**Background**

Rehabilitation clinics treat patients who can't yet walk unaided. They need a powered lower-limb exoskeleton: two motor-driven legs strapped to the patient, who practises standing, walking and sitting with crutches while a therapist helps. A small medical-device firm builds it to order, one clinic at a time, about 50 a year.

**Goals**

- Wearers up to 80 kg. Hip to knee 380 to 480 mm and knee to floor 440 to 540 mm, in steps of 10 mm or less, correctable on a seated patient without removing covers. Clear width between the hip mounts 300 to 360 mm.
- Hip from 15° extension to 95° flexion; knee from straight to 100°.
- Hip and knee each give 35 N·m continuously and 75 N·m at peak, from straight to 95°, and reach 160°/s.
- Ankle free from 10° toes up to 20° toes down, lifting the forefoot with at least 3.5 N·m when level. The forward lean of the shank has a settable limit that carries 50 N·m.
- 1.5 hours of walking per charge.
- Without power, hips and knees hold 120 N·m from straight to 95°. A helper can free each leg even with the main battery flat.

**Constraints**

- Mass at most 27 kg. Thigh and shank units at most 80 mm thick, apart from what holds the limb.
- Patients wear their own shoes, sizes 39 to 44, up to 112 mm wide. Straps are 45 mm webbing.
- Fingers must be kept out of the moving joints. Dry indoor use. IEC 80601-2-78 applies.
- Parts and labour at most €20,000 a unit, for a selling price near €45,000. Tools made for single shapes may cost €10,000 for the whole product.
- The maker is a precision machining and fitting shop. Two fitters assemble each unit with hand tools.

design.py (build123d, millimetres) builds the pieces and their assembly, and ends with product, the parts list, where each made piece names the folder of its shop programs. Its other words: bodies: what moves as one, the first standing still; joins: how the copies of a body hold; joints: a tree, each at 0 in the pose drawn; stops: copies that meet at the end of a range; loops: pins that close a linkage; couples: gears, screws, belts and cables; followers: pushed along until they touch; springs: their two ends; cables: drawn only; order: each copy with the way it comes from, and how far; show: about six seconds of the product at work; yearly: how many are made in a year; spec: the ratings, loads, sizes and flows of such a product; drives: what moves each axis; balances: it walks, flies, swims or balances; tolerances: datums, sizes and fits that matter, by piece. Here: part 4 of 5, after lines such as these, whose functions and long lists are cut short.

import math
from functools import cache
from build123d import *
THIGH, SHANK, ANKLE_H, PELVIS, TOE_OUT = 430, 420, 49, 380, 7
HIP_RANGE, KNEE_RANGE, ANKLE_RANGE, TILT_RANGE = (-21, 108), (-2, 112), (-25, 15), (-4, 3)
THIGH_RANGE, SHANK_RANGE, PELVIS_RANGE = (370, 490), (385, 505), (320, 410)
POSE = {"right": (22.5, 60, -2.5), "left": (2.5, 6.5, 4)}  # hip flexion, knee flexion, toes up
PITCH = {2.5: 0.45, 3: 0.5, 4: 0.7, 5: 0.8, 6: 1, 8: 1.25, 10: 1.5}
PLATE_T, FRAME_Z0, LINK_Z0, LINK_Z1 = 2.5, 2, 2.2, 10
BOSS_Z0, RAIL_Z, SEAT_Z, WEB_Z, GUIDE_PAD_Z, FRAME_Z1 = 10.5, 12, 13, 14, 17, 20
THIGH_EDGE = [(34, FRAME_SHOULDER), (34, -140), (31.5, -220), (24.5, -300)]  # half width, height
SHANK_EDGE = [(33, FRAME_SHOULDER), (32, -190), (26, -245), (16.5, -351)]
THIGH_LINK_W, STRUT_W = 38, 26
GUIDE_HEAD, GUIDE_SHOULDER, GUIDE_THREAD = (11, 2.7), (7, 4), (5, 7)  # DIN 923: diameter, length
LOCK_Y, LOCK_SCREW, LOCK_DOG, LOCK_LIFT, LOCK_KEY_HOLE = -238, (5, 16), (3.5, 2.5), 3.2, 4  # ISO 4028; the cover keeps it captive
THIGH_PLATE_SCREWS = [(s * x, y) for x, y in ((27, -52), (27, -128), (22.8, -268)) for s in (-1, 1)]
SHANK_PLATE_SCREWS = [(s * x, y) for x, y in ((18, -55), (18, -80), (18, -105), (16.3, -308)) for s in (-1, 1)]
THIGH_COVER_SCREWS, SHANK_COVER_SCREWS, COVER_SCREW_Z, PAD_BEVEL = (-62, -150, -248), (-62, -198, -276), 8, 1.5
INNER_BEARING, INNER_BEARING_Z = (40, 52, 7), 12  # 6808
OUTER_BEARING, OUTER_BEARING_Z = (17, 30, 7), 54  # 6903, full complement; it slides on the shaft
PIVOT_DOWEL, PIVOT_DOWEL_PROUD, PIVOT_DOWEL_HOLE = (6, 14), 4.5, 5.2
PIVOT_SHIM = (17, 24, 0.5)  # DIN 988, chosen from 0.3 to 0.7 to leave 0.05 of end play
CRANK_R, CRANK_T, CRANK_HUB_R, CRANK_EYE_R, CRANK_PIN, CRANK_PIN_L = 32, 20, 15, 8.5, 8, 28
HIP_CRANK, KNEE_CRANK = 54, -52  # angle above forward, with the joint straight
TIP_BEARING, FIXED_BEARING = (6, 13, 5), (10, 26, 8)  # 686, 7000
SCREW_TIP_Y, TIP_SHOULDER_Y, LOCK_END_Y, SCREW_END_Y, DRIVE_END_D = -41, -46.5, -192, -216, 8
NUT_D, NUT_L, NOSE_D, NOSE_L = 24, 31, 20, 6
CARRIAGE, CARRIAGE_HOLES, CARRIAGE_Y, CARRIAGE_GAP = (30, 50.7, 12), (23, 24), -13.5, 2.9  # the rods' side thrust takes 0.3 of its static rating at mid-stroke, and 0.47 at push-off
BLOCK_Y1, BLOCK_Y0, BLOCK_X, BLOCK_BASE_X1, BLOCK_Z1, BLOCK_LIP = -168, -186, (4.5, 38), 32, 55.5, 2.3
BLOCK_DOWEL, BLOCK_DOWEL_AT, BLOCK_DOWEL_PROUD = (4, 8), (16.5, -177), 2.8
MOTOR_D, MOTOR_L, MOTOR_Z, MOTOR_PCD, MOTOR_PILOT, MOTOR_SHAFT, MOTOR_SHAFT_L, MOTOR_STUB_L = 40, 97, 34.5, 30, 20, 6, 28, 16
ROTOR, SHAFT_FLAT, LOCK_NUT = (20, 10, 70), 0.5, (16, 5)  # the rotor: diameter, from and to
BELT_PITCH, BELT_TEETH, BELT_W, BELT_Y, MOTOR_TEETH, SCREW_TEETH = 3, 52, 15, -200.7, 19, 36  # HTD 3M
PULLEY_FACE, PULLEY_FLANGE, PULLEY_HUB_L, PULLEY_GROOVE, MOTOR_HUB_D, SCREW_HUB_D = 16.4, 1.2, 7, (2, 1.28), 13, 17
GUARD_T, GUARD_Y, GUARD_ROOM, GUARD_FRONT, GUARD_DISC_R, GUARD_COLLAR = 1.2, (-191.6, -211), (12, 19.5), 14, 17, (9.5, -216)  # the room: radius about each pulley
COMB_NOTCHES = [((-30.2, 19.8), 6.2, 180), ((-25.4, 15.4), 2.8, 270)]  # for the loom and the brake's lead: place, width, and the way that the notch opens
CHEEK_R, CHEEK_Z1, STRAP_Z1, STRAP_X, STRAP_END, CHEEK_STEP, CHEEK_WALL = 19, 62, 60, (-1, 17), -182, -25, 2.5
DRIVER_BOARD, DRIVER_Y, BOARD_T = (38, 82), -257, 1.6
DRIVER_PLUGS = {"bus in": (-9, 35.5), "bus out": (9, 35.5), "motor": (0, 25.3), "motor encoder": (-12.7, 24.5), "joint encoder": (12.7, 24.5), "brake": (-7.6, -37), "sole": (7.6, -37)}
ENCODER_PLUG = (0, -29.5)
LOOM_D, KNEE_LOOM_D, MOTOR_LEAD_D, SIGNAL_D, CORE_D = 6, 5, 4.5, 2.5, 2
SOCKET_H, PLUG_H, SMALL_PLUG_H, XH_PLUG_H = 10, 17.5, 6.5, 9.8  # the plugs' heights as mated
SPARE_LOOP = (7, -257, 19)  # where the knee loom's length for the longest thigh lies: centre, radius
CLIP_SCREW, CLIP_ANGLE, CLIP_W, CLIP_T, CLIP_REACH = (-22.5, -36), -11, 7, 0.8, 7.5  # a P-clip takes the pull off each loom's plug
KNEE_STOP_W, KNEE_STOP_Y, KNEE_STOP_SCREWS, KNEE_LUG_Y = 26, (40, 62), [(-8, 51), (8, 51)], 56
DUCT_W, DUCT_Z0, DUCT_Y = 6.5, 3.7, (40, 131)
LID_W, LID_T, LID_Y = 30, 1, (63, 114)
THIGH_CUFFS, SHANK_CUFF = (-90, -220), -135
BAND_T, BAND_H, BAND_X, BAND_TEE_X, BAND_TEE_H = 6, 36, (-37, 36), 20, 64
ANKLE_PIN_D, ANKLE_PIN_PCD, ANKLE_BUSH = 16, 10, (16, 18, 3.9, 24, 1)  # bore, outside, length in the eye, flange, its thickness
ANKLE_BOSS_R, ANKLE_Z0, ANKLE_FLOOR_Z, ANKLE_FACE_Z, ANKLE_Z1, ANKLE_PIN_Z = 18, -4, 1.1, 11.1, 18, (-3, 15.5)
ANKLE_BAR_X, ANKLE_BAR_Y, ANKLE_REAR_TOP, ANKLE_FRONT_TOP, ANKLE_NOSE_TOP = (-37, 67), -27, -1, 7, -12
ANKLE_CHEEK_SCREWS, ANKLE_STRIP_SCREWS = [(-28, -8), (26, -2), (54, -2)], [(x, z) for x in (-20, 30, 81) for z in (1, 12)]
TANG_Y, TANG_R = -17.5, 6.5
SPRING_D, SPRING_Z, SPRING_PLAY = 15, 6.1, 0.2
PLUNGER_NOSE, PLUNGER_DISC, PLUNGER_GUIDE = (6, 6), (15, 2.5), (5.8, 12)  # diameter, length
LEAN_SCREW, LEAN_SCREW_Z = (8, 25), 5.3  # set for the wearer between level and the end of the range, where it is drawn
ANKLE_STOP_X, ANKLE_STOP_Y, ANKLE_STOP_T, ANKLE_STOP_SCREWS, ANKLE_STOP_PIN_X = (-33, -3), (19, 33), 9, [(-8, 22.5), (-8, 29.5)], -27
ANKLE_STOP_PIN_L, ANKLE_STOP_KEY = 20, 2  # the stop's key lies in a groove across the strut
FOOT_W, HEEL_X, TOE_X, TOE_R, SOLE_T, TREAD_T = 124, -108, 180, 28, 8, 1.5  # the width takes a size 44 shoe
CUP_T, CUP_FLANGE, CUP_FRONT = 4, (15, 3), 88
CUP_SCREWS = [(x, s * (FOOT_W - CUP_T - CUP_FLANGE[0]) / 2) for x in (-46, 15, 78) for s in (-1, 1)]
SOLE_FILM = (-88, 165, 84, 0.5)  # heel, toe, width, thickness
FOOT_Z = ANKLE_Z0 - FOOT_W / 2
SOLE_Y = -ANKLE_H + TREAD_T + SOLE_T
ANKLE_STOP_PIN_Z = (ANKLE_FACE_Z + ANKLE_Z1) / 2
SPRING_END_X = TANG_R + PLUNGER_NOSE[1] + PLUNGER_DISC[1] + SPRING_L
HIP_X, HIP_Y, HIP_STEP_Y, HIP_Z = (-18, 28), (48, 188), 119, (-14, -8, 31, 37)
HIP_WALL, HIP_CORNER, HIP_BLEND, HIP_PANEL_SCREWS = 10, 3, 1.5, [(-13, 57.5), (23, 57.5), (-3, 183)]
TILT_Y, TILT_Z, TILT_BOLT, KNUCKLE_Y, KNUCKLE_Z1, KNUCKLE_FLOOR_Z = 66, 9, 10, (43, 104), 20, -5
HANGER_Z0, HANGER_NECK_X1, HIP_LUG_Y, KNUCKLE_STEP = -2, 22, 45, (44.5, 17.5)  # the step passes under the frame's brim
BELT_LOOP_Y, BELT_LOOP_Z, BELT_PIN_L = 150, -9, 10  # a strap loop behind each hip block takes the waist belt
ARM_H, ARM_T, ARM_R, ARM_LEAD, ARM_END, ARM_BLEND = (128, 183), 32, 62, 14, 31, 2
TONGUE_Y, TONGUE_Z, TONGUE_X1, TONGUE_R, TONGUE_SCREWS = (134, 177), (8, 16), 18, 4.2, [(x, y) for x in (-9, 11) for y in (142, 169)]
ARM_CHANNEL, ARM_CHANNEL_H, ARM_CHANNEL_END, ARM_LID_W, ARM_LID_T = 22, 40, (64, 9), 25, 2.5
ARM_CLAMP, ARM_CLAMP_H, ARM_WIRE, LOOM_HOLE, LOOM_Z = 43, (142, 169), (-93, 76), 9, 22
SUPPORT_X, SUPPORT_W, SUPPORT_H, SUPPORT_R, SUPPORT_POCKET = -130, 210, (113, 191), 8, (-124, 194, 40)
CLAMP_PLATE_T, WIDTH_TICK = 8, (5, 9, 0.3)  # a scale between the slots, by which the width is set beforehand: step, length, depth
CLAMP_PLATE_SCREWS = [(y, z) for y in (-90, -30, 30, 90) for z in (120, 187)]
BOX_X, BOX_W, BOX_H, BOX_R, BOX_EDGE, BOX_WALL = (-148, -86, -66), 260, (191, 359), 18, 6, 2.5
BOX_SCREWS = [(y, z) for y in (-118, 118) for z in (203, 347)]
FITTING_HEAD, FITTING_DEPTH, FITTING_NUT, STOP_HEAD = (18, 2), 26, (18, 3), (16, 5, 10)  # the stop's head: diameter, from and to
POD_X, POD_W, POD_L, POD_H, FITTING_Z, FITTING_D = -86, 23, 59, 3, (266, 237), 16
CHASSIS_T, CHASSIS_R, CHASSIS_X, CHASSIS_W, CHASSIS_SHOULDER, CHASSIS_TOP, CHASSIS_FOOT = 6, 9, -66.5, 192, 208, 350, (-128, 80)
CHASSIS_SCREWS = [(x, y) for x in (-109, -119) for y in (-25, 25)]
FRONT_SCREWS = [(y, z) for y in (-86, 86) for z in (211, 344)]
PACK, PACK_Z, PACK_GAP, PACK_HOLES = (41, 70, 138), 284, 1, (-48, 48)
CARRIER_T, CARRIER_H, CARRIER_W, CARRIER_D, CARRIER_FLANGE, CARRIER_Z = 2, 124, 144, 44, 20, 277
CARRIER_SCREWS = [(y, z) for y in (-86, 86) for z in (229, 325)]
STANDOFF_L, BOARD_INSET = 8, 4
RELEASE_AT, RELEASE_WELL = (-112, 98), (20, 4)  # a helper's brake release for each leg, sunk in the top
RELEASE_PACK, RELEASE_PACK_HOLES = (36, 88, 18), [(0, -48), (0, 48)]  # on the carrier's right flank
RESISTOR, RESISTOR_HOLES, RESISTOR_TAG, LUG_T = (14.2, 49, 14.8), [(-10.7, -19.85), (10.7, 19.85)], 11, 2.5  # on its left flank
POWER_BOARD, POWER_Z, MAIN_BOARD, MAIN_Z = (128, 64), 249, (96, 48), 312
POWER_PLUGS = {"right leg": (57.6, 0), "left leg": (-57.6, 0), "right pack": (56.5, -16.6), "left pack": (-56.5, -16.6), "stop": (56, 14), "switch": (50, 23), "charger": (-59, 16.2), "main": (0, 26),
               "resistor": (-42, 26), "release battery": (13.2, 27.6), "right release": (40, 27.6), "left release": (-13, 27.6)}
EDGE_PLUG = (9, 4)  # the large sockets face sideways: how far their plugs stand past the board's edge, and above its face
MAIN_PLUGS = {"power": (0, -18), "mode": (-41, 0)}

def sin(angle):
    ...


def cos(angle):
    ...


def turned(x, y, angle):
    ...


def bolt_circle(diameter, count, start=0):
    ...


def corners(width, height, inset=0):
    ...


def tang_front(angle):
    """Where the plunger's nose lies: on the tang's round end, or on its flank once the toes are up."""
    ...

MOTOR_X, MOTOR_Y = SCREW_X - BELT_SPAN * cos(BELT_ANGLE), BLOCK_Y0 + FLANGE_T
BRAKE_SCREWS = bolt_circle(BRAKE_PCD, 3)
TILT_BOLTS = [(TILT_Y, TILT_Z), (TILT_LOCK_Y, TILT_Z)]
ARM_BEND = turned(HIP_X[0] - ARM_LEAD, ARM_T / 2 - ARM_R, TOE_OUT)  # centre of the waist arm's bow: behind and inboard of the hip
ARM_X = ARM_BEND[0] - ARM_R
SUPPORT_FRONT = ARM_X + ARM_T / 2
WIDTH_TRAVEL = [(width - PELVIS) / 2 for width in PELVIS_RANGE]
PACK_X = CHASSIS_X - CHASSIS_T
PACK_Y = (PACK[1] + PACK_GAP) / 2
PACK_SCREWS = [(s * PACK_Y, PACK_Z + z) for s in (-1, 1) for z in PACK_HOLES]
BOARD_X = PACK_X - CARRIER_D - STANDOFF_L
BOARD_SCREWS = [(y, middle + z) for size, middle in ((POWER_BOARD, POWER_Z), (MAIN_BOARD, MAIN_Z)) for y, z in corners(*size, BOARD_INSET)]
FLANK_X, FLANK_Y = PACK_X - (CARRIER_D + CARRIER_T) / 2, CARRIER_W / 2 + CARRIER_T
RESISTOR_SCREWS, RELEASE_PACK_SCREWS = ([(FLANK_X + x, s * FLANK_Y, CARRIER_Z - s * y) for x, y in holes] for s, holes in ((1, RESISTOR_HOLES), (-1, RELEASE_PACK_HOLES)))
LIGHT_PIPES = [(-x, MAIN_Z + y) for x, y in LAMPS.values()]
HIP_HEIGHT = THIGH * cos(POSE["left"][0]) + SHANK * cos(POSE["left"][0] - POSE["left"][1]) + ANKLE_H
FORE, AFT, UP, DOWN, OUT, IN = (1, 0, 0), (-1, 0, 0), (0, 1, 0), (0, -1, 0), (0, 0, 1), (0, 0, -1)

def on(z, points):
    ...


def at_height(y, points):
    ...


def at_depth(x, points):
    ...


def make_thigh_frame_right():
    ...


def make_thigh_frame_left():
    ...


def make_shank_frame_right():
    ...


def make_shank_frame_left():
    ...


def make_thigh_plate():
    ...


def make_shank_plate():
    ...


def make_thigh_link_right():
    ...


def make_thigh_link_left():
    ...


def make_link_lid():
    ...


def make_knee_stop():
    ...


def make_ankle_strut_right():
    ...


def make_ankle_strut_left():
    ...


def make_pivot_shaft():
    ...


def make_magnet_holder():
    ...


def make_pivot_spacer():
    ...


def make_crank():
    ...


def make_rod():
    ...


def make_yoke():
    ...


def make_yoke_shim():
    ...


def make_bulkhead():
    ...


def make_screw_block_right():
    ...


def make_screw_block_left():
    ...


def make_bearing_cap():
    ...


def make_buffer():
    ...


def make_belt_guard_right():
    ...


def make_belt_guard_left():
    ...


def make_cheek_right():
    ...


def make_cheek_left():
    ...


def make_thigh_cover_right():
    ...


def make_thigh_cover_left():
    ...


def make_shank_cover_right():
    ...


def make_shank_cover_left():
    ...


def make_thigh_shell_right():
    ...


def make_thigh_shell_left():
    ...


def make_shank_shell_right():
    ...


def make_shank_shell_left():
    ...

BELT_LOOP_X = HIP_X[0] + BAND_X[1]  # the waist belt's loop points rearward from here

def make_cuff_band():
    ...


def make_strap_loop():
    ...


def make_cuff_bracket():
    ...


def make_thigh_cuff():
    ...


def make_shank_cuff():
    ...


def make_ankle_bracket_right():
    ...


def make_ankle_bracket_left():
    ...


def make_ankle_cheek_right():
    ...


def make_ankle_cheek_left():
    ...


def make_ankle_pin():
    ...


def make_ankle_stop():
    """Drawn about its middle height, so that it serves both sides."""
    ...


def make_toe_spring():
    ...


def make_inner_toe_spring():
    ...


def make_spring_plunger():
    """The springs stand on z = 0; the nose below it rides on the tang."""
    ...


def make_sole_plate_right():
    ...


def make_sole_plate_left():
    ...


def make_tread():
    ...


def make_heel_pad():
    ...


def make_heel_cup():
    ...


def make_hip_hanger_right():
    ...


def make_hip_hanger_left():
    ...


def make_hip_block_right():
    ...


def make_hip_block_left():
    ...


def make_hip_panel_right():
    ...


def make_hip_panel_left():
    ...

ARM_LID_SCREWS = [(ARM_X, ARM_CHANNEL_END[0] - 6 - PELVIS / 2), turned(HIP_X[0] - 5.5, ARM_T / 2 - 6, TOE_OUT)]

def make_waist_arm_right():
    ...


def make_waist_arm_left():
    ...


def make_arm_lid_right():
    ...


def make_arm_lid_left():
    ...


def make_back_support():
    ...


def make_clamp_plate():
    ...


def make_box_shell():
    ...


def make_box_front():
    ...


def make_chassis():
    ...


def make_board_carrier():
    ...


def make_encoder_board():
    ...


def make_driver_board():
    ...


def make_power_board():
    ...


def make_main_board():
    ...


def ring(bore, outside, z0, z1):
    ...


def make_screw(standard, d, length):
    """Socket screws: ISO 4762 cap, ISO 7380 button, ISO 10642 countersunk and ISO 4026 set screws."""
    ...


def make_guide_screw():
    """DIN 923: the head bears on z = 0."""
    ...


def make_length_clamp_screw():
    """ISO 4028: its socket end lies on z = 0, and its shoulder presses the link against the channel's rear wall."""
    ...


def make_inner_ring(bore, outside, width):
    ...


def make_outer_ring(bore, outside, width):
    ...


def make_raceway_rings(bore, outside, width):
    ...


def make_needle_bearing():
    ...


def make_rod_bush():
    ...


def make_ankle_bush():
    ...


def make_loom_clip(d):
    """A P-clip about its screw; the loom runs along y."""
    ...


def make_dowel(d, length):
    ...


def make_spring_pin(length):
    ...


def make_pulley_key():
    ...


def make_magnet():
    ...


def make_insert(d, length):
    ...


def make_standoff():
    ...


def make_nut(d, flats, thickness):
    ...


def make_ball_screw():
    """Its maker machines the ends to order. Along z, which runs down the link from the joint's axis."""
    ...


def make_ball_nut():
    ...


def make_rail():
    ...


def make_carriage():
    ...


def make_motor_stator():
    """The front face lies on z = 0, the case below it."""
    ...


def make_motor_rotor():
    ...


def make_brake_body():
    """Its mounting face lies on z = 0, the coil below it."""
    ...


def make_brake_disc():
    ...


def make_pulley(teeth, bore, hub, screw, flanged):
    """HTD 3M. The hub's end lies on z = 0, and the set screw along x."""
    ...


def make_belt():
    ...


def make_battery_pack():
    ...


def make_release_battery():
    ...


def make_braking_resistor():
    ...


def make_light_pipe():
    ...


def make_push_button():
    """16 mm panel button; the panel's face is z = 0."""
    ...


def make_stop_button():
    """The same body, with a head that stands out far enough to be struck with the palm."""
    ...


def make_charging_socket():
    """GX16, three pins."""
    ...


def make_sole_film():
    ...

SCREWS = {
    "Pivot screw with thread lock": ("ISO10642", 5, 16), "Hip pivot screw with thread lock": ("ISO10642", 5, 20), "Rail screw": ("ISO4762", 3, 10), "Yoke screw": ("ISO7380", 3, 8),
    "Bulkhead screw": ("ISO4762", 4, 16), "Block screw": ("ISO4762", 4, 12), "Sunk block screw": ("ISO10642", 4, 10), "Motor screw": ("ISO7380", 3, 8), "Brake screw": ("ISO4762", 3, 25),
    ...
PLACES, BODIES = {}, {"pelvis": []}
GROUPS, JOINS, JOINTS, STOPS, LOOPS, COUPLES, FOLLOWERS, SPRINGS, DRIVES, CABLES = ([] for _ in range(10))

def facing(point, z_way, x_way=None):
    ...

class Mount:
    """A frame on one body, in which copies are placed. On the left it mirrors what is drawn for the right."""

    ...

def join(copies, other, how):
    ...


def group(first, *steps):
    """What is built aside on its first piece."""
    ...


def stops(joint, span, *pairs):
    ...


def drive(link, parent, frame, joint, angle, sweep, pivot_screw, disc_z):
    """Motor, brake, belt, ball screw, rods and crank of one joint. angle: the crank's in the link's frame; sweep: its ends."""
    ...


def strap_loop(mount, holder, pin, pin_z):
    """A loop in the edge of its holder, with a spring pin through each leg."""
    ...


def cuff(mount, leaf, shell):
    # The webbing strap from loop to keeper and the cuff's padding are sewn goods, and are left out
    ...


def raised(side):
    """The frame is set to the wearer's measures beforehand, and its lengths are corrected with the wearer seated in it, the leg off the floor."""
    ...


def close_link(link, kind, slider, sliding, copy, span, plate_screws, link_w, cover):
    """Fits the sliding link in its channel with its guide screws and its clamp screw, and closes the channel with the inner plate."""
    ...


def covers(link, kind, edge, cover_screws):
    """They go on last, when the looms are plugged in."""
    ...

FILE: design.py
def ankle(strut, foot, angle):
    """The strut with the sprung foot on it."""
    bar, stop = strut.own("Ankle strut"), strut.put("Ankle stop", Pos(0, sum(ANKLE_STOP_Y) / 2, 0))
    bushes = strut.put("Ankle bush", Pos(0, 0, LINK_Z1), facing((0, 0, LINK_Z0), IN))
    join(bushes, bar, "press")
    fall, reach = -ANKLE_RANGE[0], -ANKLE_STOP_PIN_X - 1.9  # the far edge of the pin's tip meets the cheek
    tip = (ANKLE_REAR_TOP + (reach + 3.8) * sin(fall)) / cos(fall)
    stop_pin = strut.screws("Ankle stop pin with nylon patch", DOWN, [(ANKLE_STOP_PIN_X, tip + ANKLE_STOP_PIN_L, ANKLE_STOP_PIN_Z)])
    leg_end = group(bar, strut.step(bushes[:1], OUT, 15), strut.step(bushes[1:], IN, 10), strut.step(stop, OUT, 20),
                    strut.screws("Ankle stop screw", IN, on(LINK_Z1 + ANKLE_STOP_T, ANKLE_STOP_SCREWS)), stop_pin)

    plate, bracket, cheek = foot.own("Sole plate"), foot.own("Ankle bracket"), foot.own("Ankle cheek")
    cup, pin = foot.put("Heel cup", Pos(0, 0, FOOT_Z), flip="z"), foot.put("Ankle pin", Pos(0, 0, ANKLE_PIN_Z[0]), flip="x")
    tread = foot.put("Tread", Pos(0, TREAD_T / 2 - ANKLE_H, 0))
    film = foot.put("Sole film", facing((0, SOLE_Y, FOOT_Z), UP, FORE))
    pad = foot.put("Heel pad", facing((0, SOLE_Y + SOLE_FILM[3], FOOT_Z), UP, FORE))
    join(tread + film, plate, "glue")
    join(pad, film, "glue")
    nose = tang_front(angle)
    start, rider = (nose + PLUNGER_NOSE[1] + PLUNGER_DISC[1], TANG_Y, SPRING_Z), foot.then("ankle plunger")
    plunger, springs = rider.put("Spring plunger", facing(start, FORE)), [foot.put(name, facing(start, FORE)) for name in ("Toe spring", "Inner toe spring")]
    SPRINGS.extend({"copy": spring[0], "from": [rider.body, foot.point(*start)], "to": [foot.body, foot.point(SPRING_END_X, TANG_Y, SPRING_Z)]} for spring in springs)
    tang_rear = turned(0, TANG_Y, -ANKLE_RANGE[1])[0] - TANG_R
    lean_screw = foot.screws("Lean screw with nylon patch", FORE, [(tang_rear - LEAN_SCREW[1], TANG_Y, LEAN_SCREW_Z)])
    span = [end - angle for end in ANKLE_RANGE]
    stops(strut.joint("ankle", "hinge", foot, (0, 0, LINK_Z1), OUT, span, holds_by="load", after=raised(strut.side)), span, stop_pin["put"] + cheek, bar + lean_screw["put"])
    travel = [tang_front(end) - nose for end in ANKLE_RANGE[::-1]]
    FOLLOWERS.append({"joint": foot.joint("ankle plunger", "slide", rider, start, FORE, travel), "between": plunger + bar, "toward": -1})
    return bar, group(
        plate, foot.step(bracket, UP, 30), foot.screws("Sole screw", UP, at_height(SOLE_Y - SOLE_T, ANKLE_STRIP_SCREWS)),
        foot.step(cup, UP), foot.screws("Plate screw", DOWN, [(x, SOLE_Y + CUP_FLANGE[1], FOOT_Z + z) for x, z in CUP_SCREWS]),
        foot.step(film, UP), foot.step(pad, UP), foot.step(tread, DOWN, 10), foot.step(leg_end, OUT, 30),
        foot.step(group(plunger, *[foot.step(spring, FORE, 60) for spring in springs[::-1]]), OUT, 30),  # pushed in from a loading sleeve that holds the springs short, with the toes right up
        foot.step(group(cheek, foot.step(pin, IN, 20), foot.screws("Plate screw", IN, on(ANKLE_Z1, bolt_circle(ANKLE_PIN_PCD, 3, 90)))), OUT, 30),
        foot.screws("Ankle cheek screw", IN, on(ANKLE_Z1, ANKLE_CHEEK_SCREWS)), lean_screw)


def leg(side):
    """One side from the waist arm to the sole: its steps before the clamp plate goes on, and after."""
    flexion, bend, toes = POSE[side]
    out = -1 if side == "right" else 1
    square = Mount("pelvis", Pos(0, out * PELVIS / 2, HIP_HEIGHT) * Rot(90, 0, 0), side)
    arm = square.then("waist arm")
    hip = arm.then(None, Rot(0, -TOE_OUT, 0))
    hanger = hip.then("hip hanger")
    thigh = hanger.then("thigh", Rot(0, 0, flexion))
    link = thigh.then("thigh link", Pos(0, -THIGH, 0))
    shank = link.then("shank", Rot(0, 0, -bend))
    strut = shank.then("ankle strut", Pos(0, -SHANK, 0))
    foot = strut.then("foot", Rot(0, 0, toes))

    bow, lid, block, cover, disc = arm.own("Waist arm"), arm.own("Arm lid"), hip.own("Hip block"), hip.own("Hip panel"), hanger.own("Hip hanger")
    first = arm.step(group(bow, arm.step(lid, DOWN, 10), arm.screws("Plate screw", UP, at_height(ARM_H[0] + 0.1, ARM_LID_SCREWS))), FORE, 50)
    width_clamp = arm.screws("Width clamp screw", AFT, [(SUPPORT_FRONT + CLAMP_PLATE_T, y, ARM_CLAMP - PELVIS / 2) for y in ARM_CLAMP_H])
    tilt_clamp = hip.screws("Tilt clamp bolt", FORE, at_depth(HIP_X[0], TILT_BOLTS))
    tilt_stop = tilt_clamp["put"][1:] + disc
    belt_loop = strap_loop(hip.then(None, Pos(BELT_LOOP_X, BELT_LOOP_Y, BELT_LOOP_Z) * Rot(0, 0, 180)), block, "Belt loop pin", HIP_Z[0] - BELT_LOOP_Z)
    clamped = [width_clamp["put"][0], "Clamp plate-1"]
    stops(square.joint("pelvis width", "slide", arm, (ARM_X, sum(ARM_H) / 2, ARM_CLAMP - PELVIS / 2), OUT, WIDTH_TRAVEL, holds_by=clamped), WIDTH_TRAVEL, clamped, clamped)
    stops(hip.joint("hip tilt", "hinge", hanger, (0, TILT_Y, TILT_Z), AFT, TILT_RANGE, holds_by=block + disc, after=raised(side)), TILT_RANGE, tilt_stop, tilt_stop)

    thigh_frame, shank_frame = thigh.own("Thigh frame"), shank.own("Shank frame")
    hip_joint = hanger.joint("hip", "hinge", thigh, (0, 0, INNER_BEARING_Z), OUT, [end - flexion for end in HIP_RANGE])
    hip_steps, hip_screws = drive(thigh, "hip hanger", thigh_frame, hip_joint, HIP_CRANK - flexion, [HIP_CRANK - end for end in HIP_RANGE], "Hip pivot screw with thread lock", HANGER_Z0)
    bar, duct_lid, knee_stop = link.own("Thigh link"), link.put("Link lid", flip="x"), link.put("Knee stop", flip="x")
    join(duct_lid, bar, "glue")
    sliding = group(bar, link.step(duct_lid, OUT, 10), link.step(knee_stop, OUT, 20), link.screws("Knee stop screw", IN, on(FRAME_Z1 - 5, KNEE_STOP_SCREWS)))
    hip_steps += close_link(thigh, "Thigh", link, sliding, bar, [end - THIGH for end in THIGH_RANGE], THIGH_PLATE_SCREWS, THIGH_LINK_W, [f"Thigh cover {side}-1"])
    for y in THIGH_CUFFS:
        hip_steps += cuff(thigh.then(None, Pos(0, y, 0)), "Cuff bracket", "Thigh cuff")

    knee_joint = link.joint("knee", "hinge", shank, (0, 0, INNER_BEARING_Z), IN, [end - bend for end in KNEE_RANGE])
    knee_steps, knee_screws = drive(shank, "thigh link", shank_frame, knee_joint, KNEE_CRANK + bend, [KNEE_CRANK + end for end in KNEE_RANGE], "Pivot screw with thread lock", LINK_Z0)
    bar, sliding = ankle(strut, foot, toes)
    knee_steps += close_link(shank, "Shank", strut, sliding, bar, [end - SHANK for end in SHANK_RANGE], SHANK_PLATE_SCREWS, STRUT_W, [f"Shank cover {side}-1"])
    knee_steps += cuff(shank.then(None, Pos(0, SHANK_CUFF, 0) * Rot(0, 0, 180)), "Shank cuff bracket", "Shank cuff")

    leg_cables(square, arm, hip, thigh, link, shank, strut, foot)
    return first, [
        width_clamp, hip.step(group(block, *belt_loop), IN, 60), hip.screws("Tongue screw", IN, on(TONGUE_Z[1], TONGUE_SCREWS)), hip.step(disc, DOWN, 60), tilt_clamp,
        hip.step(group(cover, hip.inserts(3, cover, OUT, on(HIP_Z[2], HIP_PANEL_SCREWS))), OUT, 20), hip.screws("Panel screw", OUT, on(HIP_Z[2] - 26, HIP_PANEL_SCREWS), 55),
        thigh.step(group(thigh_frame, *hip_steps), OUT, 150), hip_screws, shank.step(group(shank_frame, *knee_steps), OUT, 150), knee_screws,
        *covers(thigh, "Thigh", THIGH_EDGE, THIGH_COVER_SCREWS), *covers(shank, "Shank", SHANK_EDGE, SHANK_COVER_SCREWS),
    ]


def back_box(back):
    """Back pieces have Z up, so here OUT is up and UP is to the left."""
    chassis, front, carrier, shell = back.put("Chassis"), back.put("Box front"), back.put("Board carrier"), back.put("Box shell")
    packs = back.put("Battery pack", *[Pos(PACK_X - PACK[0] / 2, s * PACK_Y, PACK_Z) for s in (-1, 1)])
    posts = back.put("Standoff", *[facing(point, AFT) for point in at_depth(PACK_X - CARRIER_D, BOARD_SCREWS)])
    join(posts, carrier, "press")  # self-clinching
    boards = [back.put(name, facing((BOARD_X, 0, z), AFT, DOWN))[0] for name, z in (("Power board", POWER_Z), ("Main board", MAIN_Z))]
    fittings = []
    for name, s, z in (("Power switch", -1, FITTING_Z[0]), ("Stop button", -1, FITTING_Z[1]), ("Mode button", 1, FITTING_Z[0]), ("Charging socket", 1, FITTING_Z[1])):
        fittings.append(back.step(back.put(name, facing((POD_X, s * (BOX_W / 2 + POD_H), z), (0, s, 0))), (0, s, 0), 40))
        fittings.append(back.step(back.put("Panel nut", facing((POD_X, s * (BOX_W / 2 - BOX_WALL), z), (0, -s, 0), OUT)), (0, -s, 0), 40))
    for s in (-1, 1):
        x, y, z = RELEASE_AT[0], s * RELEASE_AT[1], BOX_H[1] - RELEASE_WELL[1]
        fittings += [back.step(back.put("Brake release button", Pos(x, y, z)), OUT, 40), back.step(back.put("Panel nut", facing((x, y, z - BOX_WALL), IN, FORE)), IN, 30)]
    pipes = back.put("Light pipe", *[facing(point, AFT) for point in at_depth(BOX_X[0], LIGHT_PIPES)])
    join(pipes, shell, "glue")
    flanks = []
    for name, way, holes in (("Braking resistor", UP, RESISTOR_SCREWS), ("Release battery", DOWN, RELEASE_PACK_SCREWS)):
        flanks += [back.step(back.put(name, facing((FLANK_X, way[1] * FLANK_Y, CARRIER_Z), way, FORE)), way, 40),
                   back.screws("Flank screw with thread lock", tuple(-Vector(way)), [Vector(hole) + Vector(way) * LUG_T for hole in holes])]
    return [
        back.step(chassis, OUT, 20), back.screws("Chassis screw with thread lock", IN, on(SUPPORT_H[1] + CHASSIS_T, CHASSIS_SCREWS)),
        back.step(packs, AFT), back.screws("Pack screw", AFT, at_depth(CHASSIS_X, PACK_SCREWS)),
        back.step(group(front, back.inserts(3, front, FORE, at_depth(CHASSIS_X, FRONT_SCREWS))), FORE, 40), back.screws("Front screw", FORE, at_depth(PACK_X, FRONT_SCREWS)),
        back.step(group(carrier, back.step(posts, FORE, 20), *flanks), AFT), back.screws("Carrier screw with thread lock", FORE, at_depth(PACK_X - CARRIER_T, CARRIER_SCREWS)),
        back.step(boards, AFT, 30), back.screws("Board screw", FORE, at_depth(BOARD_X - BOARD_T, BOARD_SCREWS)),
        back.step(group(shell, back.inserts(4, shell, AFT, at_depth(BOX_X[1], BOX_SCREWS)), *fittings, back.step(pipes, AFT, 30)), AFT, 90),
        back.screws("Box screw", AFT, at_depth(BOX_X[1] + 10, BOX_SCREWS), 40),
    ]


def cable(d, *runs):
    CABLES.append({"d": d, "finish": "black rubber", "through": [point for run in runs for point in run]})


def driver_plug(link, name, height):
    """The driver board is the same on both sides, so its sockets change places; its two bus sockets are alike."""
    x, y = DRIVER_PLUGS[name]
    return -x if link.side == "left" and not name.startswith("bus") else x, DRIVER_Y + y, FRAME_Z1 + BOARD_T + height


def box_plug(plugs, middle, name, height):
    x, y = plugs[name]
    return BOARD_X - BOARD_T - height, -x, middle + y


def large_plug(link, name):
    """The way in through the plug to its socket."""
    return [driver_plug(link, name, height) for height in (PLUG_H, SOCKET_H)]


def edge_plug(name):
    x, y = POWER_PLUGS[name]
    return [(BOARD_X - BOARD_T - EDGE_PLUG[1], -math.copysign(POWER_BOARD[0] / 2 + reach, x), POWER_Z + y) for reach in (EDGE_PLUG[0], 0)]


def behind_motor(link, d):
    """The loom's way through its clip, past the motor and the belt's guard, to the driver."""
    clip = Vector(CLIP_SCREW) + Vector(turned(-CLIP_REACH, 0, CLIP_ANGLE))
    (x, z), _, _ = COMB_NOTCHES[0]
    return link.through((clip.X, clip.Y, FRAME_Z1 + CLIP_T + d / 2, (*turned(0, -1, CLIP_ANGLE), 0)), (d / 2 - 35.6, -56, 22.5), (-31.3, -95, 17.6, DOWN), (-31.3, -172, 17.6, DOWN),
                        (x, GUARD_Y[0] - 1, z), (-29.8, -205, 21.5), (-28.3, -217, 27.5), (-23.5, -223, 38), (-15, -222.5, 44.5), *large_plug(link, "bus in"))


def drive_cables(link):
    """The leads of motor and encoders run over the motor and along the trough of the belt's guard, and drop from there into their plugs."""
    rear, (top, end) = MOTOR_Y + MOTOR_L, GUARD_Y
    cable(MOTOR_LEAD_D, link.through((-3.8, rear - 22, 54.4), (-3.4, rear - 45, 54.9, DOWN), (-3.4, -180, 54.9, DOWN), (-1.8, top - 5, 55.2), (-0.9, end - 2, 55.4, DOWN), (0.4, -226, 51), *large_plug(link, "motor")))
    behind = [(-7, rear - 20, 56, DOWN), (-7, -170, 56, DOWN), (-6.7, -185, 54), (-5.9, top - 6, 52.7), (-5.6, end - 1, 52.4), (-6, -225, 48.5), (-10, -233, 41)]
    ahead = [(-2.5, rear - 20, 58.7, DOWN), (-2.5, -176, 58.7, DOWN), (0.5, top, 58), (2.8, end + 6, 56.4), (3.2, end - 2, 56), (5.4, -227, 51), (10, -234, 41)]
    for name, start in (("motor encoder", [(-4, rear - 4, 53.5)]), ("joint encoder", [(0, ENCODER_PLUG[1] - 3, CHEEK_Z1 - 1.6, DOWN), (0, -39, 61.4, DOWN), (0, -58, 61.4, DOWN), (-4, -78, 60.5)])):
        plug = driver_plug(link, name, SMALL_PLUG_H)
        cable(SIGNAL_D, link.through(*start, *(ahead if plug[0] > 0 else behind), (*plug, IN)))
    (x, z), _, _ = COMB_NOTCHES[1]
    plug = driver_plug(link, "brake", SMALL_PLUG_H)
    cable(SIGNAL_D, link.through((-24.5, rear + 14, 16.3), (x, rear - 15, z, DOWN), (x, top - 2, z, DOWN), (-28.6, end, z, DOWN), (-28, -226, 16), (-22.5, -248, 20), (-18, -264, 27), (plug[0] / 2 - 7, -281, 31), plug))


def leg_cables(square, arm, hip, thigh, link, shank, strut, foot):
    # Each loom is crimped and tested on the bench, threaded along its way, and its contacts then click into the plug; it comes out the same way.
    # The jackets end 25 short of the plugs, where the single cores bend more tightly than a loom could; they are drawn right up to them
    # A loom is cut for the longest setting and the ends of each range; the spare length lies in loops, some longer than drawn
    back, s = Mount("pelvis", Pos(0, 0, HIP_HEIGHT)), -1 if hip.side == "right" else 1
    (x, y), bend, middle = ARM_WIRE, ARM_BEND, sum(TONGUE_Y) / 2
    bow = [(bend[0] + dx, middle - drop, bend[1] + dz) for angle, drop in ((180, 9), (150, 7), (120, 2)) for dx, dz in [turned(ARM_R, 0, angle)]]
    cable(LOOM_D, back.through(*edge_plug(f"{hip.side} leg")[::-1], (-126, s * 96, 243), (-106, s * 97, 222), (x, s * y, BOX_H[0] + 2, IN)),
          arm.through((x, ARM_H[0] + ARM_CHANNEL_H - 2, y - PELVIS / 2, DOWN), (ARM_X, middle - 11, y + 24 - PELVIS / 2, OUT), *bow),
          hip.through((HIP_X[0] - 12, middle, LOOM_Z, FORE), (HIP_X[0], middle, LOOM_Z + 0.5), (4, middle - 20, 26), (12, 108, 26, DOWN), (-1, 76, 26, DOWN), (0, 50, 24.2), (-14, 27, 24.5)),
          thigh.through((-28, -4, 24.5)), behind_motor(thigh, LOOM_D))
    duct = DUCT_Z0 + KNEE_LOOM_D / 2 + 0.1
    spare = [(SPARE_LOOP[0] + x, SPARE_LOOP[1] + y, z) for angle, z in ((10, 35), (-50, 35), (-110, 36), (-170, 38), (-230, 41), (-290, 43)) for x, y in [turned(SPARE_LOOP[2], 0, angle)]]
    cable(KNEE_LOOM_D, thigh.through(*large_plug(thigh, "bus out")[::-1], *spare, (28, -250, 33), (26, -268, 18.5), (12, -281, 17), (0, -298, 15.8)),
          link.through((0, LID_Y[1], duct, DOWN), (0, LID_Y[0] - 3, duct, DOWN), (-1, 32, 22), (-12, 17, 24.5)),
          shank.through((-26, -17, 24)), behind_motor(shank, KNEE_LOOM_D))
    plug = driver_plug(shank, "sole", SMALL_PLUG_H)
    cable(SIGNAL_D, foot.through((5, SOLE_Y + 1.5, -23), (5, -32.5, -14), (5, -20, -9.6, UP), (7, 0, -9.6)),
          strut.through((14, 14, -6), (17, 20, 3), (14, 28, 11), (7, 40, 12.5), (5, 52, 13, UP)),
          shank.through((5, SHANK_EDGE[-1][1] + 5, 15.6, UP), (8, -322, 19), (15, -300, 29), (18, -271, 36), (8, -261, 38), (-2, -271, 38), (plug[0] * 0.7, -286, 36), plug))
    drive_cables(thigh)
    drive_cables(shank)


def box_cables(back):
    for side, s in (("right", -1), ("left", 1)):
        cable(KNEE_LOOM_D, back.through((-104, s * 54, PACK_Z - PACK[2] / 2, IN), (-112, s * 69, 200), (-126, s * 88, 208), (-130, s * 89, 226), *edge_plug(f"{side} pack")))
    inner = BOX_W / 2 + POD_H - FITTING_DEPTH
    for s, z, depth, plug in ((-1, FITTING_Z[0], inner, box_plug(POWER_PLUGS, POWER_Z, "switch", SMALL_PLUG_H)), (-1, FITTING_Z[1], inner, box_plug(POWER_PLUGS, POWER_Z, "stop", SMALL_PLUG_H)),
                              (1, FITTING_Z[0], inner, box_plug(MAIN_PLUGS, MAIN_Z, "mode", SMALL_PLUG_H)), (1, FITTING_Z[1], inner + 9, edge_plug("charger")[1])):
        cable(SIGNAL_D + 0.5, back.through((POD_X, s * depth, z, (0, -s, 0)), (POD_X - 11, s * 96, z + 1, AFT), (-116, s * 95, (z + plug[2]) / 2 + 3), (-131, s * 84, plug[2]), plug))
    for side, s in (("right", -1), ("left", 1)):
        x, y, z = RELEASE_AT[0], s * RELEASE_AT[1], BOX_H[1] - RELEASE_WELL[1] - FITTING_DEPTH
        plug = box_plug(POWER_PLUGS, POWER_Z, f"{side} release", XH_PLUG_H)
        cable(SIGNAL_D, back.through((x, y, z, IN), (x - 11, s * 96, z - 12), (-139, s * 84, 304), (-142, s * 68, 292), (-141, plug[1] + s * 14, 284), plug))
    cable(SIGNAL_D, back.through((FLANK_X - 12, -FLANK_Y - RELEASE_PACK[2] / 2, CARRIER_Z + RELEASE_PACK[1] / 2, OUT), (-118, -80, 331), (-134, -66, 320), (-141, -44, 298), (-141, -22, 284),
                                 box_plug(POWER_PLUGS, POWER_Z, "release battery", XH_PLUG_H)))
    x, y, z = box_plug(POWER_PLUGS, POWER_Z, "resistor", EDGE_PLUG[1])
    for s in (-1, 1):
        tag = (FLANK_X, FLANK_Y + RESISTOR[2] / 2, CARRIER_Z + s * (RESISTOR[1] / 2 + RESISTOR_TAG))
        cable(CORE_D, back.through((*tag, AFT), (-114, 80, CARRIER_Z + s * 27), (-129, 72, z + 5 + s * 7), (x - 3, 60, z + 2 * s), (x, y, z + 2 * s, DOWN)))
    a, b = box_plug(POWER_PLUGS, POWER_Z, "main", SMALL_PLUG_H), box_plug(MAIN_PLUGS, MAIN_Z, "power", SMALL_PLUG_H)
    cable(SIGNAL_D, back.through(a, (a[0] - 5, 0, (a[2] + b[2]) / 2), b))


def robot():
    back = Mount("pelvis", Pos(0, 0, HIP_HEIGHT))
    support, plate = back.put("Back support"), back.put("Clamp plate")
    (right_arm, right_leg), (left_arm, left_leg) = leg("right"), leg("left")
    box_cables(back)
    closing = [back.step(plate, FORE, 20), back.screws("Clamp plate screw", AFT, at_depth(SUPPORT_FRONT + CLAMP_PLATE_T, CLAMP_PLATE_SCREWS))]
    return [{"put": support}, *back_box(back), right_arm, left_arm, *closing, *right_leg, *left_leg]


STEPS = robot()


def copies(name, piece=None):
    piece = piece or make_screw(*SCREWS[name])
    return [place * piece for place in PLACES[name]]


if __name__ == "__main__":
    assembly = Compound(children=[
        *copies("Back support", make_back_support()),  # Back support
        *copies("Clamp plate", make_clamp_plate()),  # Clamp plate
        *copies("Waist arm right", make_waist_arm_right()),  # Waist arm right
        *copies("Arm lid right", make_arm_lid_right()),  # Arm lid right
        *copies("Hip block right", make_hip_block_right()),  # Hip block right
        *copies("Hip panel right", make_hip_panel_right()),  # Hip panel right
        *copies("Hip hanger right", make_hip_hanger_right()),  # Hip hanger right
        *copies("Thigh frame right", make_thigh_frame_right()),  # Thigh frame right
        *copies("Shank frame right", make_shank_frame_right()),  # Shank frame right
        *copies("Pivot shaft", make_pivot_shaft()),  # Pivot shaft
        *copies("Pivot spacer", make_pivot_spacer()),  # Pivot spacer
        *copies("Pivot shim", ring(*PIVOT_SHIM[:2], 0, PIVOT_SHIM[2])),  # Pivot shim
        *copies("Pivot dowel", make_dowel(*PIVOT_DOWEL)),  # Pivot dowel
        *copies("Magnet holder", make_magnet_holder()),  # Magnet holder
        *copies("Magnet", make_magnet()),  # Magnet
        *copies("Crank", make_crank()),  # Crank
        *copies("Needle bearing", make_needle_bearing()),  # Needle bearing
        *copies("Rail", make_rail()),  # Rail
        *copies("Carriage", make_carriage()),  # Carriage
        *copies("Yoke", make_yoke()),  # Yoke
        *copies("Yoke shim", make_yoke_shim()),  # Yoke shim
        *copies("Ball nut", make_ball_nut()),  # Ball nut
        *copies("Ball screw", make_ball_screw()),  # Ball screw
        *copies("Bulkhead", make_bulkhead()),  # Bulkhead
        *copies("Screw block right", make_screw_block_right()),  # Screw block right
        *copies("Cheek right", make_cheek_right()),  # Cheek right
        *copies("Motor stator", make_motor_stator()),  # Motor stator
        *copies("Motor rotor", make_motor_rotor()),  # Motor rotor
        *copies("Motor pulley", make_pulley(MOTOR_TEETH, MOTOR_SHAFT, MOTOR_HUB_D, 3, flanged=True)),  # Motor pulley
        *copies("Screw pulley", make_pulley(SCREW_TEETH, DRIVE_END_D, SCREW_HUB_D, 4, flanged=False)),  # Screw pulley
        *copies("Belt", make_belt()),  # Belt
        *copies("Belt guard right", make_belt_guard_right()),  # Belt guard right
        *copies("Belt guard left", make_belt_guard_left()),  # Belt guard left
        *copies("Rod", make_rod()),  # Rod
        *copies("Rod bush", make_rod_bush()),  # Rod bush
        *copies("Crank pin", make_dowel(CRANK_PIN, CRANK_PIN_L)),  # Crank pin
        *copies("Block dowel", make_dowel(*BLOCK_DOWEL)),  # Block dowel
        *copies("Pulley key", make_pulley_key()),  # Pulley key
        *copies("Buffer", make_buffer()),  # Buffer
        *copies("Inner bearing inner ring", make_inner_ring(*INNER_BEARING)),  # Inner bearing inner ring
        *copies("Inner bearing outer ring", make_outer_ring(*INNER_BEARING)),  # Inner bearing outer ring
        *copies("Tip bearing inner ring", make_inner_ring(*TIP_BEARING)),  # Tip bearing inner ring
        *copies("Tip bearing outer ring", make_outer_ring(*TIP_BEARING)),  # Tip bearing outer ring
        *copies("Thrust bearing inner ring", make_inner_ring(*FIXED_BEARING)),  # Thrust bearing inner ring
        *copies("Thrust bearing outer ring", make_outer_ring(*FIXED_BEARING)),  # Thrust bearing outer ring
        *copies("Bearing cap", make_bearing_cap()),  # Bearing cap

        *copies("Bearing nut with thread lock", make_nut(FIXED_BEARING[0], *LOCK_NUT)),  # Bearing nut with thread lock
        *copies("Outer bearing inner ring", make_raceway_rings(*OUTER_BEARING)[0]),  # Outer bearing inner ring
        *copies("Outer bearing outer ring", make_raceway_rings(*OUTER_BEARING)[1]),  # Outer bearing outer ring
        *copies("Encoder board", make_encoder_board()),  # Encoder board
        *copies("Driver board", make_driver_board()),  # Driver board
        *copies("Hip loom clip", make_loom_clip(LOOM_D)),  # Hip loom clip
        *copies("Thigh link right", make_thigh_link_right()),  # Thigh link right
        *copies("Link lid", make_link_lid()),  # Link lid
        *copies("Knee stop", make_knee_stop()),  # Knee stop
        *copies("Thigh plate", make_thigh_plate()),  # Thigh plate
        *copies("Cuff band", make_cuff_band()),  # Cuff band
        *copies("Cuff bracket", make_cuff_bracket()),  # Cuff bracket
        *copies("Thigh cuff", make_thigh_cuff()),  # Thigh cuff
        *copies("Strap loop", make_strap_loop()),  # Strap loop
        *copies("Loop pin", make_spring_pin(BAND_T)),  # Loop pin
        *copies("Belt loop pin", make_spring_pin(BELT_PIN_L)),  # Belt loop pin
        *copies("Insert M4", make_insert(4, 6)),  # Insert M4
        *copies("Brake body", make_brake_body()),  # Brake body
        *copies("Brake disc", make_brake_disc()),  # Brake disc
        *copies("Knee loom clip", make_loom_clip(KNEE_LOOM_D)),  # Knee loom clip
        *copies("Ankle strut right", make_ankle_strut_right()),  # Ankle strut right
        *copies("Ankle stop", make_ankle_stop()),  # Ankle stop
        *copies("Ankle bush", make_ankle_bush()),  # Ankle bush
        *copies("Sole plate right", make_sole_plate_right()),  # Sole plate right
        *copies("Ankle bracket right", make_ankle_bracket_right()),  # Ankle bracket right
        *copies("Ankle cheek right", make_ankle_cheek_right()),  # Ankle cheek right
        *copies("Heel cup", make_heel_cup()),  # Heel cup
        *copies("Ankle pin", make_ankle_pin()),  # Ankle pin
        *copies("Tread", make_tread()),  # Tread
        *copies("Sole film", make_sole_film()),  # Sole film
        *copies("Heel pad", make_heel_pad()),  # Heel pad
        *copies("Spring plunger", make_spring_plunger()),  # Spring plunger
        *copies("Toe spring", make_toe_spring()),  # Toe spring
        *copies("Inner toe spring", make_inner_toe_spring()),  # Inner toe spring
        *copies("Shank plate", make_shank_plate()),  # Shank plate
        *copies("Shank cuff bracket", make_cuff_bracket()),  # Shank cuff bracket
        *copies("Shank cuff", make_shank_cuff()),  # Shank cuff
        *copies("Insert M3", make_insert(3, 4)),  # Insert M3
        *copies("Thigh shell right", make_thigh_shell_right()),  # Thigh shell right
        *copies("Thigh cover right", make_thigh_cover_right()),  # Thigh cover right
        *copies("Shank shell right", make_shank_shell_right()),  # Shank shell right
        *copies("Shank cover right", make_shank_cover_right()),  # Shank cover right
        *copies("Waist arm left", make_waist_arm_left()),  # Waist arm left
        *copies("Arm lid left", make_arm_lid_left()),  # Arm lid left
        *copies("Hip block left", make_hip_block_left()),  # Hip block left
        *copies("Hip panel left", make_hip_panel_left()),  # Hip panel left
        *copies("Hip hanger left", make_hip_hanger_left()),  # Hip hanger left
        *copies("Thigh frame left", make_thigh_frame_left()),  # Thigh frame left
        *copies("Shank frame left", make_shank_frame_left()),  # Shank frame left
        *copies("Screw block left", make_screw_block_left()),  # Screw block left
        *copies("Cheek left", make_cheek_left()),  # Cheek left
        *copies("Thigh link left", make_thigh_link_left()),  # Thigh link left
        *copies("Ankle strut left", make_ankle_strut_left()),  # Ankle strut left
        *copies("Sole plate left", make_sole_plate_left()),  # Sole plate left
        *copies("Ankle bracket left", make_ankle_bracket_left()),  # Ankle bracket left
        *copies("Ankle cheek left", make_ankle_cheek_left()),  # Ankle cheek left
        *copies("Thigh shell left", make_thigh_shell_left()),  # Thigh shell left
        *copies("Thigh cover left", make_thigh_cover_left()),  # Thigh cover left
        *copies("Shank shell left", make_shank_shell_left()),  # Shank shell left
        *copies("Shank cover left", make_shank_cover_left()),  # Shank cover left
        *copies("Chassis", make_chassis()),  # Chassis
        *copies("Box front", make_box_front()),  # Box front
        *copies("Board carrier", make_board_carrier()),  # Board carrier
        *copies("Box shell", make_box_shell()),  # Box shell
        *copies("Battery pack", make_battery_pack()),  # Battery pack
        *copies("Standoff", make_standoff()),  # Standoff
        *copies("Power board", make_power_board()),  # Power board
        *copies("Main board", make_main_board()),  # Main board
        *copies("Power switch", make_push_button()),  # Power switch
        *copies("Panel nut", make_nut(FITTING_D, *FITTING_NUT)),  # Panel nut
        *copies("Stop button", make_stop_button()),  # Stop button
        *copies("Mode button", make_push_button()),  # Mode button
        *copies("Charging socket", make_charging_socket()),  # Charging socket
        *copies("Brake release button", make_push_button()),  # Brake release button
        *copies("Release battery", make_release_battery()),  # Release battery
        *copies("Braking resistor", make_braking_resistor()),  # Braking resistor
        *copies("Light pipe", make_light_pipe()),  # Light pipe
        *copies("Plate screw"),  # Plate screw
        *copies("Width clamp screw"),  # Width clamp screw
        *copies("Tilt clamp bolt"),  # Tilt clamp bolt
        *copies("Motor screw"),  # Motor screw
        *copies("Rail screw"),  # Rail screw
        *copies("Yoke screw"),  # Yoke screw
        *copies("Bulkhead screw"),  # Bulkhead screw
        *copies("Sunk block screw"),  # Sunk block screw
        *copies("Block screw"),  # Block screw
        *copies("Cap screw"),  # Cap screw
        *copies("Motor pulley screw with thread lock"),  # Motor pulley screw with thread lock
        *copies("Screw pulley screw with thread lock"),  # Screw pulley screw with thread lock
        *copies("Cheek screw"),  # Cheek screw
        *copies("Cheek end screw"),  # Cheek end screw
        *copies("Encoder screw"),  # Encoder screw
        *copies("Board screw"),  # Board screw
        *copies("Clip screw"),  # Clip screw
        *copies("Pivot screw with thread lock"),  # Pivot screw with thread lock
        *copies("Hip pivot screw with thread lock"),  # Hip pivot screw with thread lock
        *copies("Knee stop screw"),  # Knee stop screw
        *copies("Length clamp screw", make_length_clamp_screw()),  # Length clamp screw
        *copies("Guide screw with thread lock", make_guide_screw()),  # Guide screw with thread lock
        *copies("Guard screw"),  # Guard screw
        *copies("Flank screw with thread lock"),  # Flank screw with thread lock
        *copies("Band screw"),  # Band screw
        *copies("Cuff screw"),  # Cuff screw
        *copies("Bracket screw"),  # Bracket screw
        *copies("Brake screw"),  # Brake screw
        *copies("Ankle stop pin with nylon patch"),  # Ankle stop pin with nylon patch
        *copies("Ankle stop screw"),  # Ankle stop screw
        *copies("Lean screw with nylon patch"),  # Lean screw with nylon patch
        *copies("Ankle cheek screw"),  # Ankle cheek screw
        *copies("Sole screw"),  # Sole screw
        *copies("Tongue screw"),  # Tongue screw
        *copies("Panel screw"),  # Panel screw
        *copies("Cover screw"),  # Cover screw
        *copies("Clamp plate screw"),  # Clamp plate screw
        *copies("Chassis screw with thread lock"),  # Chassis screw with thread lock
        *copies("Pack screw"),  # Pack screw
        *copies("Front screw"),  # Front screw
        *copies("Carrier screw with thread lock"),  # Carrier screw with thread lock
        *copies("Box screw"),  # Box screw
    ])

# 42CrMo4 is bought quenched and tempered, but for the strap loop's rod, which is hardened after bending.
AL7075, AL6061, AL5052, STEEL, STAINLESS, NYLON = "aluminium 7075-T6", "aluminium 6061-T6", "aluminium 5052-H32", "alloy steel 42CrMo4", "stainless steel 304", "PA12"
BLACK, DARK, GREY, WHITE, BURNISHED = "#252527 anodised aluminium", "#3c3c3f paint", "#a9aaad paint", "#f2f2f2 paint", "blackened steel"
HANDED = {
    "Thigh frame": (AL7075, BLACK), "Shank frame": (AL7075, BLACK), "Thigh link": (STEEL, BURNISHED), "Ankle strut": (STEEL, BURNISHED), "Screw block": (AL7075, BLACK), "Cheek": (AL7075, BLACK),
    "Thigh cover": (NYLON, WHITE), "Shank cover": (NYLON, WHITE), "Thigh shell": (NYLON, DARK), "Shank shell": (NYLON, DARK), "Belt guard": (NYLON, "white plastic"),
    "Ankle bracket": (AL7075, BLACK), "Ankle cheek": (AL7075, BLACK), "Sole plate": (AL7075, BLACK), "Hip hanger": (AL7075, BLACK),
    "Hip block": (AL7075, WHITE), "Hip panel": (NYLON, WHITE), "Waist arm": (AL6061, WHITE), "Arm lid": (AL5052, WHITE),
}
SHARED = {
    "Thigh plate": (AL5052, BLACK), "Shank plate": (AL5052, BLACK), "Link lid": (AL5052, BLACK), "Knee stop": (STEEL, BURNISHED),
    "Pivot shaft": (STEEL, BURNISHED), "Pivot spacer": (STAINLESS, "stainless steel"), "Crank": (STEEL, BURNISHED), "Rod": (STEEL, BURNISHED), "Yoke": (STEEL, BURNISHED),
    "Yoke shim": (STAINLESS, "stainless steel"), "Magnet holder": (AL6061, "aluminium"), "Bulkhead": (AL7075, BLACK), "Bearing cap": (STEEL, BURNISHED), "Buffer": ("rubber NBR", "black rubber"),
    "Cuff band": (AL6061, BLACK), "Strap loop": (STEEL, BURNISHED), "Cuff bracket": ("structural steel S355", "zinc steel"), "Thigh cuff": (NYLON, DARK), "Shank cuff": (NYLON, DARK),
    "Ankle pin": (STAINLESS, "stainless steel"), "Ankle stop": (AL7075, BLACK), "Spring plunger": (STEEL, BURNISHED), "Toe spring": ("spring steel", "steel"), "Inner toe spring": ("spring steel", "steel"),
    "Tread": ("rubber NBR", "black rubber"), "Heel pad": ("rubber NBR", "black rubber"), "Heel cup": (NYLON, "#252527 paint"),
    "Back support": (AL6061, GREY), "Clamp plate": (AL6061, GREY), "Box shell": (NYLON, WHITE), "Box front": (NYLON, DARK), "Chassis": (AL5052, "aluminium"), "Board carrier": (AL5052, "aluminium"),
    "Encoder board": ("FR4", "green"), "Driver board": ("FR4", "green"), "Power board": ("FR4", "green"), "Main board": ("FR4", "green"),
}
MADE = {f"{name} {side}": how for name, how in HANDED.items() for side in POSE} | SHARED


def thread(d, start, end, male=False, pitch=0):
    return {"male": male, "d": d, "pitch": pitch or PITCH[d], "from": list(start), "to": list(end)}


def tapped_holes(d, points, z0, z1):
    return [thread(d, (x, y, z0), (x, y, z1)) for x, y in points]


def unit(name, material, finish, grams, threads=()):
    return {"bought": name, "material": material, "finish": finish, "grams": grams, **({"threads": list(threads)} if threads else {})}


MOTOR = "brushless servo motor 40 mm, 48 V 260 W, 0.42 N m rated, 0.85 N m peak, 6000 rpm, keyed shaft, with absolute SPI rotor encoder and winding thermistor"
BRAKE = "permanent-magnet holding brake 1.2 N m, closed without power, 12 V 6 W, bore 6, 40 x 26"
BALL_SCREW = "ball screw and nut 12 x 2, 8.9 kN static, nut with M20x1 nose and wipers"
RAIL = "profile rail and carriage miniature 9, wide and long (MGW9H), 3.43 kN, static 5.89 kN, 54 N m roll, 34 N m pitch and yaw"
THIN_BEARING, THRUST_BEARING = "thin section bearing 40 x 52 x 7, radial, sealed, clearance C3 (6808)", "angular contact ball bearing 7000, 10 x 26 x 8"
CHEEK_BEARING = "ball bearing 17 x 30 x 7, full complement, sealed, 4.4 kN static (6903 MAX)"
PANEL_THREAD = [thread(FITTING_D, (0, 0, 0), (0, 0, -FITTING_DEPTH / 2), True, 1)]
BOUGHT = {
    "Motor stator": unit(MOTOR, "steel", "black paint", 400, tapped_holes(3, bolt_circle(MOTOR_PCD, 4, 45), 0, -6) + tapped_holes(3, BRAKE_SCREWS, -MOTOR_L, 7 - MOTOR_L)),
    "Motor rotor": unit(MOTOR, "steel", "steel", 150),
    "Brake body": unit(BRAKE, "steel", "zinc steel", 170), "Brake disc": unit(BRAKE, "steel", "steel", 15),
    "Ball screw": unit(BALL_SCREW, "hardened steel", "steel", 120, [thread(FIXED_BEARING[0], (0, 0, -BLOCK_Y0 - 0.5), (0, 0, -LOCK_END_Y), True, 1)]),
    "Ball nut": unit(BALL_SCREW, "hardened steel", "steel", 80, [thread(NOSE_D, (0, 0, 0), (0, 0, -NOSE_L), True, 1)]),
    "Rail": unit(RAIL, "hardened steel", "steel", 100),
    "Carriage": unit(RAIL, "hardened steel", "steel", 57, tapped_holes(3, corners(*CARRIAGE_HOLES), CARRIAGE[2], CARRIAGE[2] - 3)),
    "Motor pulley": unit("timing pulley HTD 3M, 19 teeth, 15 mm belt, bore 6 with keyway, flanged", "aluminium 6061", "aluminium", 12, [thread(3, (MOTOR_SHAFT / 2, 0, PULLEY_HUB_L / 2), (MOTOR_HUB_D / 2, 0, PULLEY_HUB_L / 2))]),
    "Screw pulley": unit("timing pulley HTD 3M, 36 teeth, 15 mm belt, bore 8 with keyway", "aluminium 6061", "aluminium", 38, [thread(4, (DRIVE_END_D / 2, 0, PULLEY_HUB_L / 2), (SCREW_HUB_D / 2, 0, PULLEY_HUB_L / 2))]),
    "Belt": unit("timing belt round-tooth 3 mm (HTD 3M), 15 wide, endless, 156 long, 52 teeth", "rubber", "black rubber", 6) | {"flexible": True},
    "Inner bearing inner ring": unit(THIN_BEARING, "bearing steel", "steel", 13), "Inner bearing outer ring": unit(THIN_BEARING, "bearing steel", "steel", 20),
    "Thrust bearing inner ring": unit(THRUST_BEARING, "bearing steel", "steel", 6), "Thrust bearing outer ring": unit(THRUST_BEARING, "bearing steel", "steel", 13),
    "Outer bearing inner ring": unit(CHEEK_BEARING, "bearing steel", "steel", 7), "Outer bearing outer ring": unit(CHEEK_BEARING, "bearing steel", "steel", 12),
    "Tip bearing inner ring": {"bought": "BEARING 686"}, "Tip bearing outer ring": {"bought": "BEARING 686"},
    "Needle bearing": unit("needle roller bearing 8 x 12 x 10, drawn cup, greased", "bearing steel", "steel", 3.4),
    "Rod bush": unit("wrapped composite bush 8 x 10 x 4", "steel with PTFE lining", "steel", 0.8),
    "Ankle bush": unit("flanged composite bush 16 x 18 x 4.9, flange 24", "steel with PTFE lining", "steel", 3.5),
    "Hip loom clip": unit(f"P-clip for a {LOOM_D} mm cable, M3 screw", "PA6", "black plastic", 0.3), "Knee loom clip": unit(f"P-clip for a {KNEE_LOOM_D} mm cable, M3 screw", "PA6", "black plastic", 0.3),
    "Crank pin": unit("hardened dowel pin ISO 8734 8 x 28", "hardened steel", "steel", 11),
    "Pivot dowel": unit("hardened dowel pin ISO 8734 6 x 14", "hardened steel", "steel", 3.1), "Pivot shim": unit("shim ring DIN 988 17 x 24 x 0.5", "steel", "steel", 0.9),
    "Guide screw with thread lock": unit("slotted pan head screw with shoulder DIN 923 M5 x 4", "steel", "zinc steel", 4, [thread(GUIDE_THREAD[0], (0, 0, -GUIDE_SHOULDER[1]), (0, 0, -GUIDE_SHOULDER[1] - GUIDE_THREAD[1]), True)]),
    "Length clamp screw": unit("socket set screw with dog point ISO 4028 M5 x 16, 45H, with nylon patch", "alloy steel", "blackened steel", 1.8, [thread(LOCK_SCREW[0], (0, 0, 0), (0, 0, LOCK_DOG[1] - LOCK_SCREW[1]), True)]),
    "Block dowel": {"bought": "ISO2338 4x8"}, "Pulley key": unit("parallel key DIN6885 A 2 x 2 x 10, steel C45", "steel C45", "bright steel", 0.3),
    "Loop pin": unit("slotted spring pin ISO 8752 2 x 6, heavy duty, 2.82 kN", "spring steel", "blackened steel", 0.09) | {"flexible": True},
    "Belt loop pin": unit("slotted spring pin ISO 8752 2 x 10, heavy duty, 2.82 kN", "spring steel", "blackened steel", 0.146) | {"flexible": True},
    "Magnet": unit("encoder magnet 6 x 2.5, N35H, magnetised across its diameter", "NdFeB", "nickel", 0.5), "Bearing nut with thread lock": {"bought": "ISO4035 M10x1"},
    "Insert M3": {"bought": "INSERT M3x4"}, "Insert M4": {"bought": "INSERT M4x6"}, "Standoff": {"bought": f"STANDOFF M3x{STANDOFF_L}"},
    "Battery pack": unit("lithium-ion battery pack 25.2 V 5.7 Ah in an ABS case with M4 inserts, with 30 A protection board rated for two in series, and thermistor", "lithium-ion cells", "blue plastic", 720, [thread(4, (PACK[0] / 2, 0, z), (PACK[0] / 2 - 7, 0, z)) for z in PACK_HOLES]),
    "Power switch": unit("anti-vandal power switch 16 mm, latching, 3 A", "stainless steel", "#38383a steel", 14, PANEL_THREAD),
    "Stop button": unit("emergency stop button 16 mm, raised head, latching, two break contacts, 3 A", "stainless steel", "#7c7c80 steel", 18, PANEL_THREAD),
    "Mode button": unit("anti-vandal push button 16 mm, momentary, 3 A", "stainless steel", "stainless steel", 14, PANEL_THREAD),
    "Brake release button": unit("anti-vandal push button 16 mm, momentary, 3 A", "stainless steel", "stainless steel", 14, PANEL_THREAD),
    "Release battery": unit("primary lithium battery, five CR123A in a flanged case, 15 V (12.8 V at 1 A) 1.5 Ah, with PTC protection, lead and plug", "lithium cells", "black plastic", 105),
    "Braking resistor": unit("aluminium-housed wirewound braking resistor 15 ohm 50 W, 1250 J in 5 s, with thermal cut-out", "aluminium", "gold anodised aluminium", 32),
    "Light pipe": unit("panel light pipe 3 x 20", "PC", "clear", 0.2),
    "Charging socket": unit("charging socket 16 mm, keyed, 3 pins, 60 V 7 A", "zinc", "#38383a steel", 10, PANEL_THREAD),
    "Panel nut": unit("panel nut M16x1", "brass", "nickel", 2, [thread(FITTING_D, (0, 0, 0), (0, 0, FITTING_NUT[1]), pitch=1)]),
    "Sole film": unit("force-sensing insole film, heel and toe zones, 3.3 V", "PET", "black plastic", 12),
} | {name: {"bought": f"{standard} M{d}x{length}", "finish": "blackened steel"} for name, (standard, d, length) in SCREWS.items()}
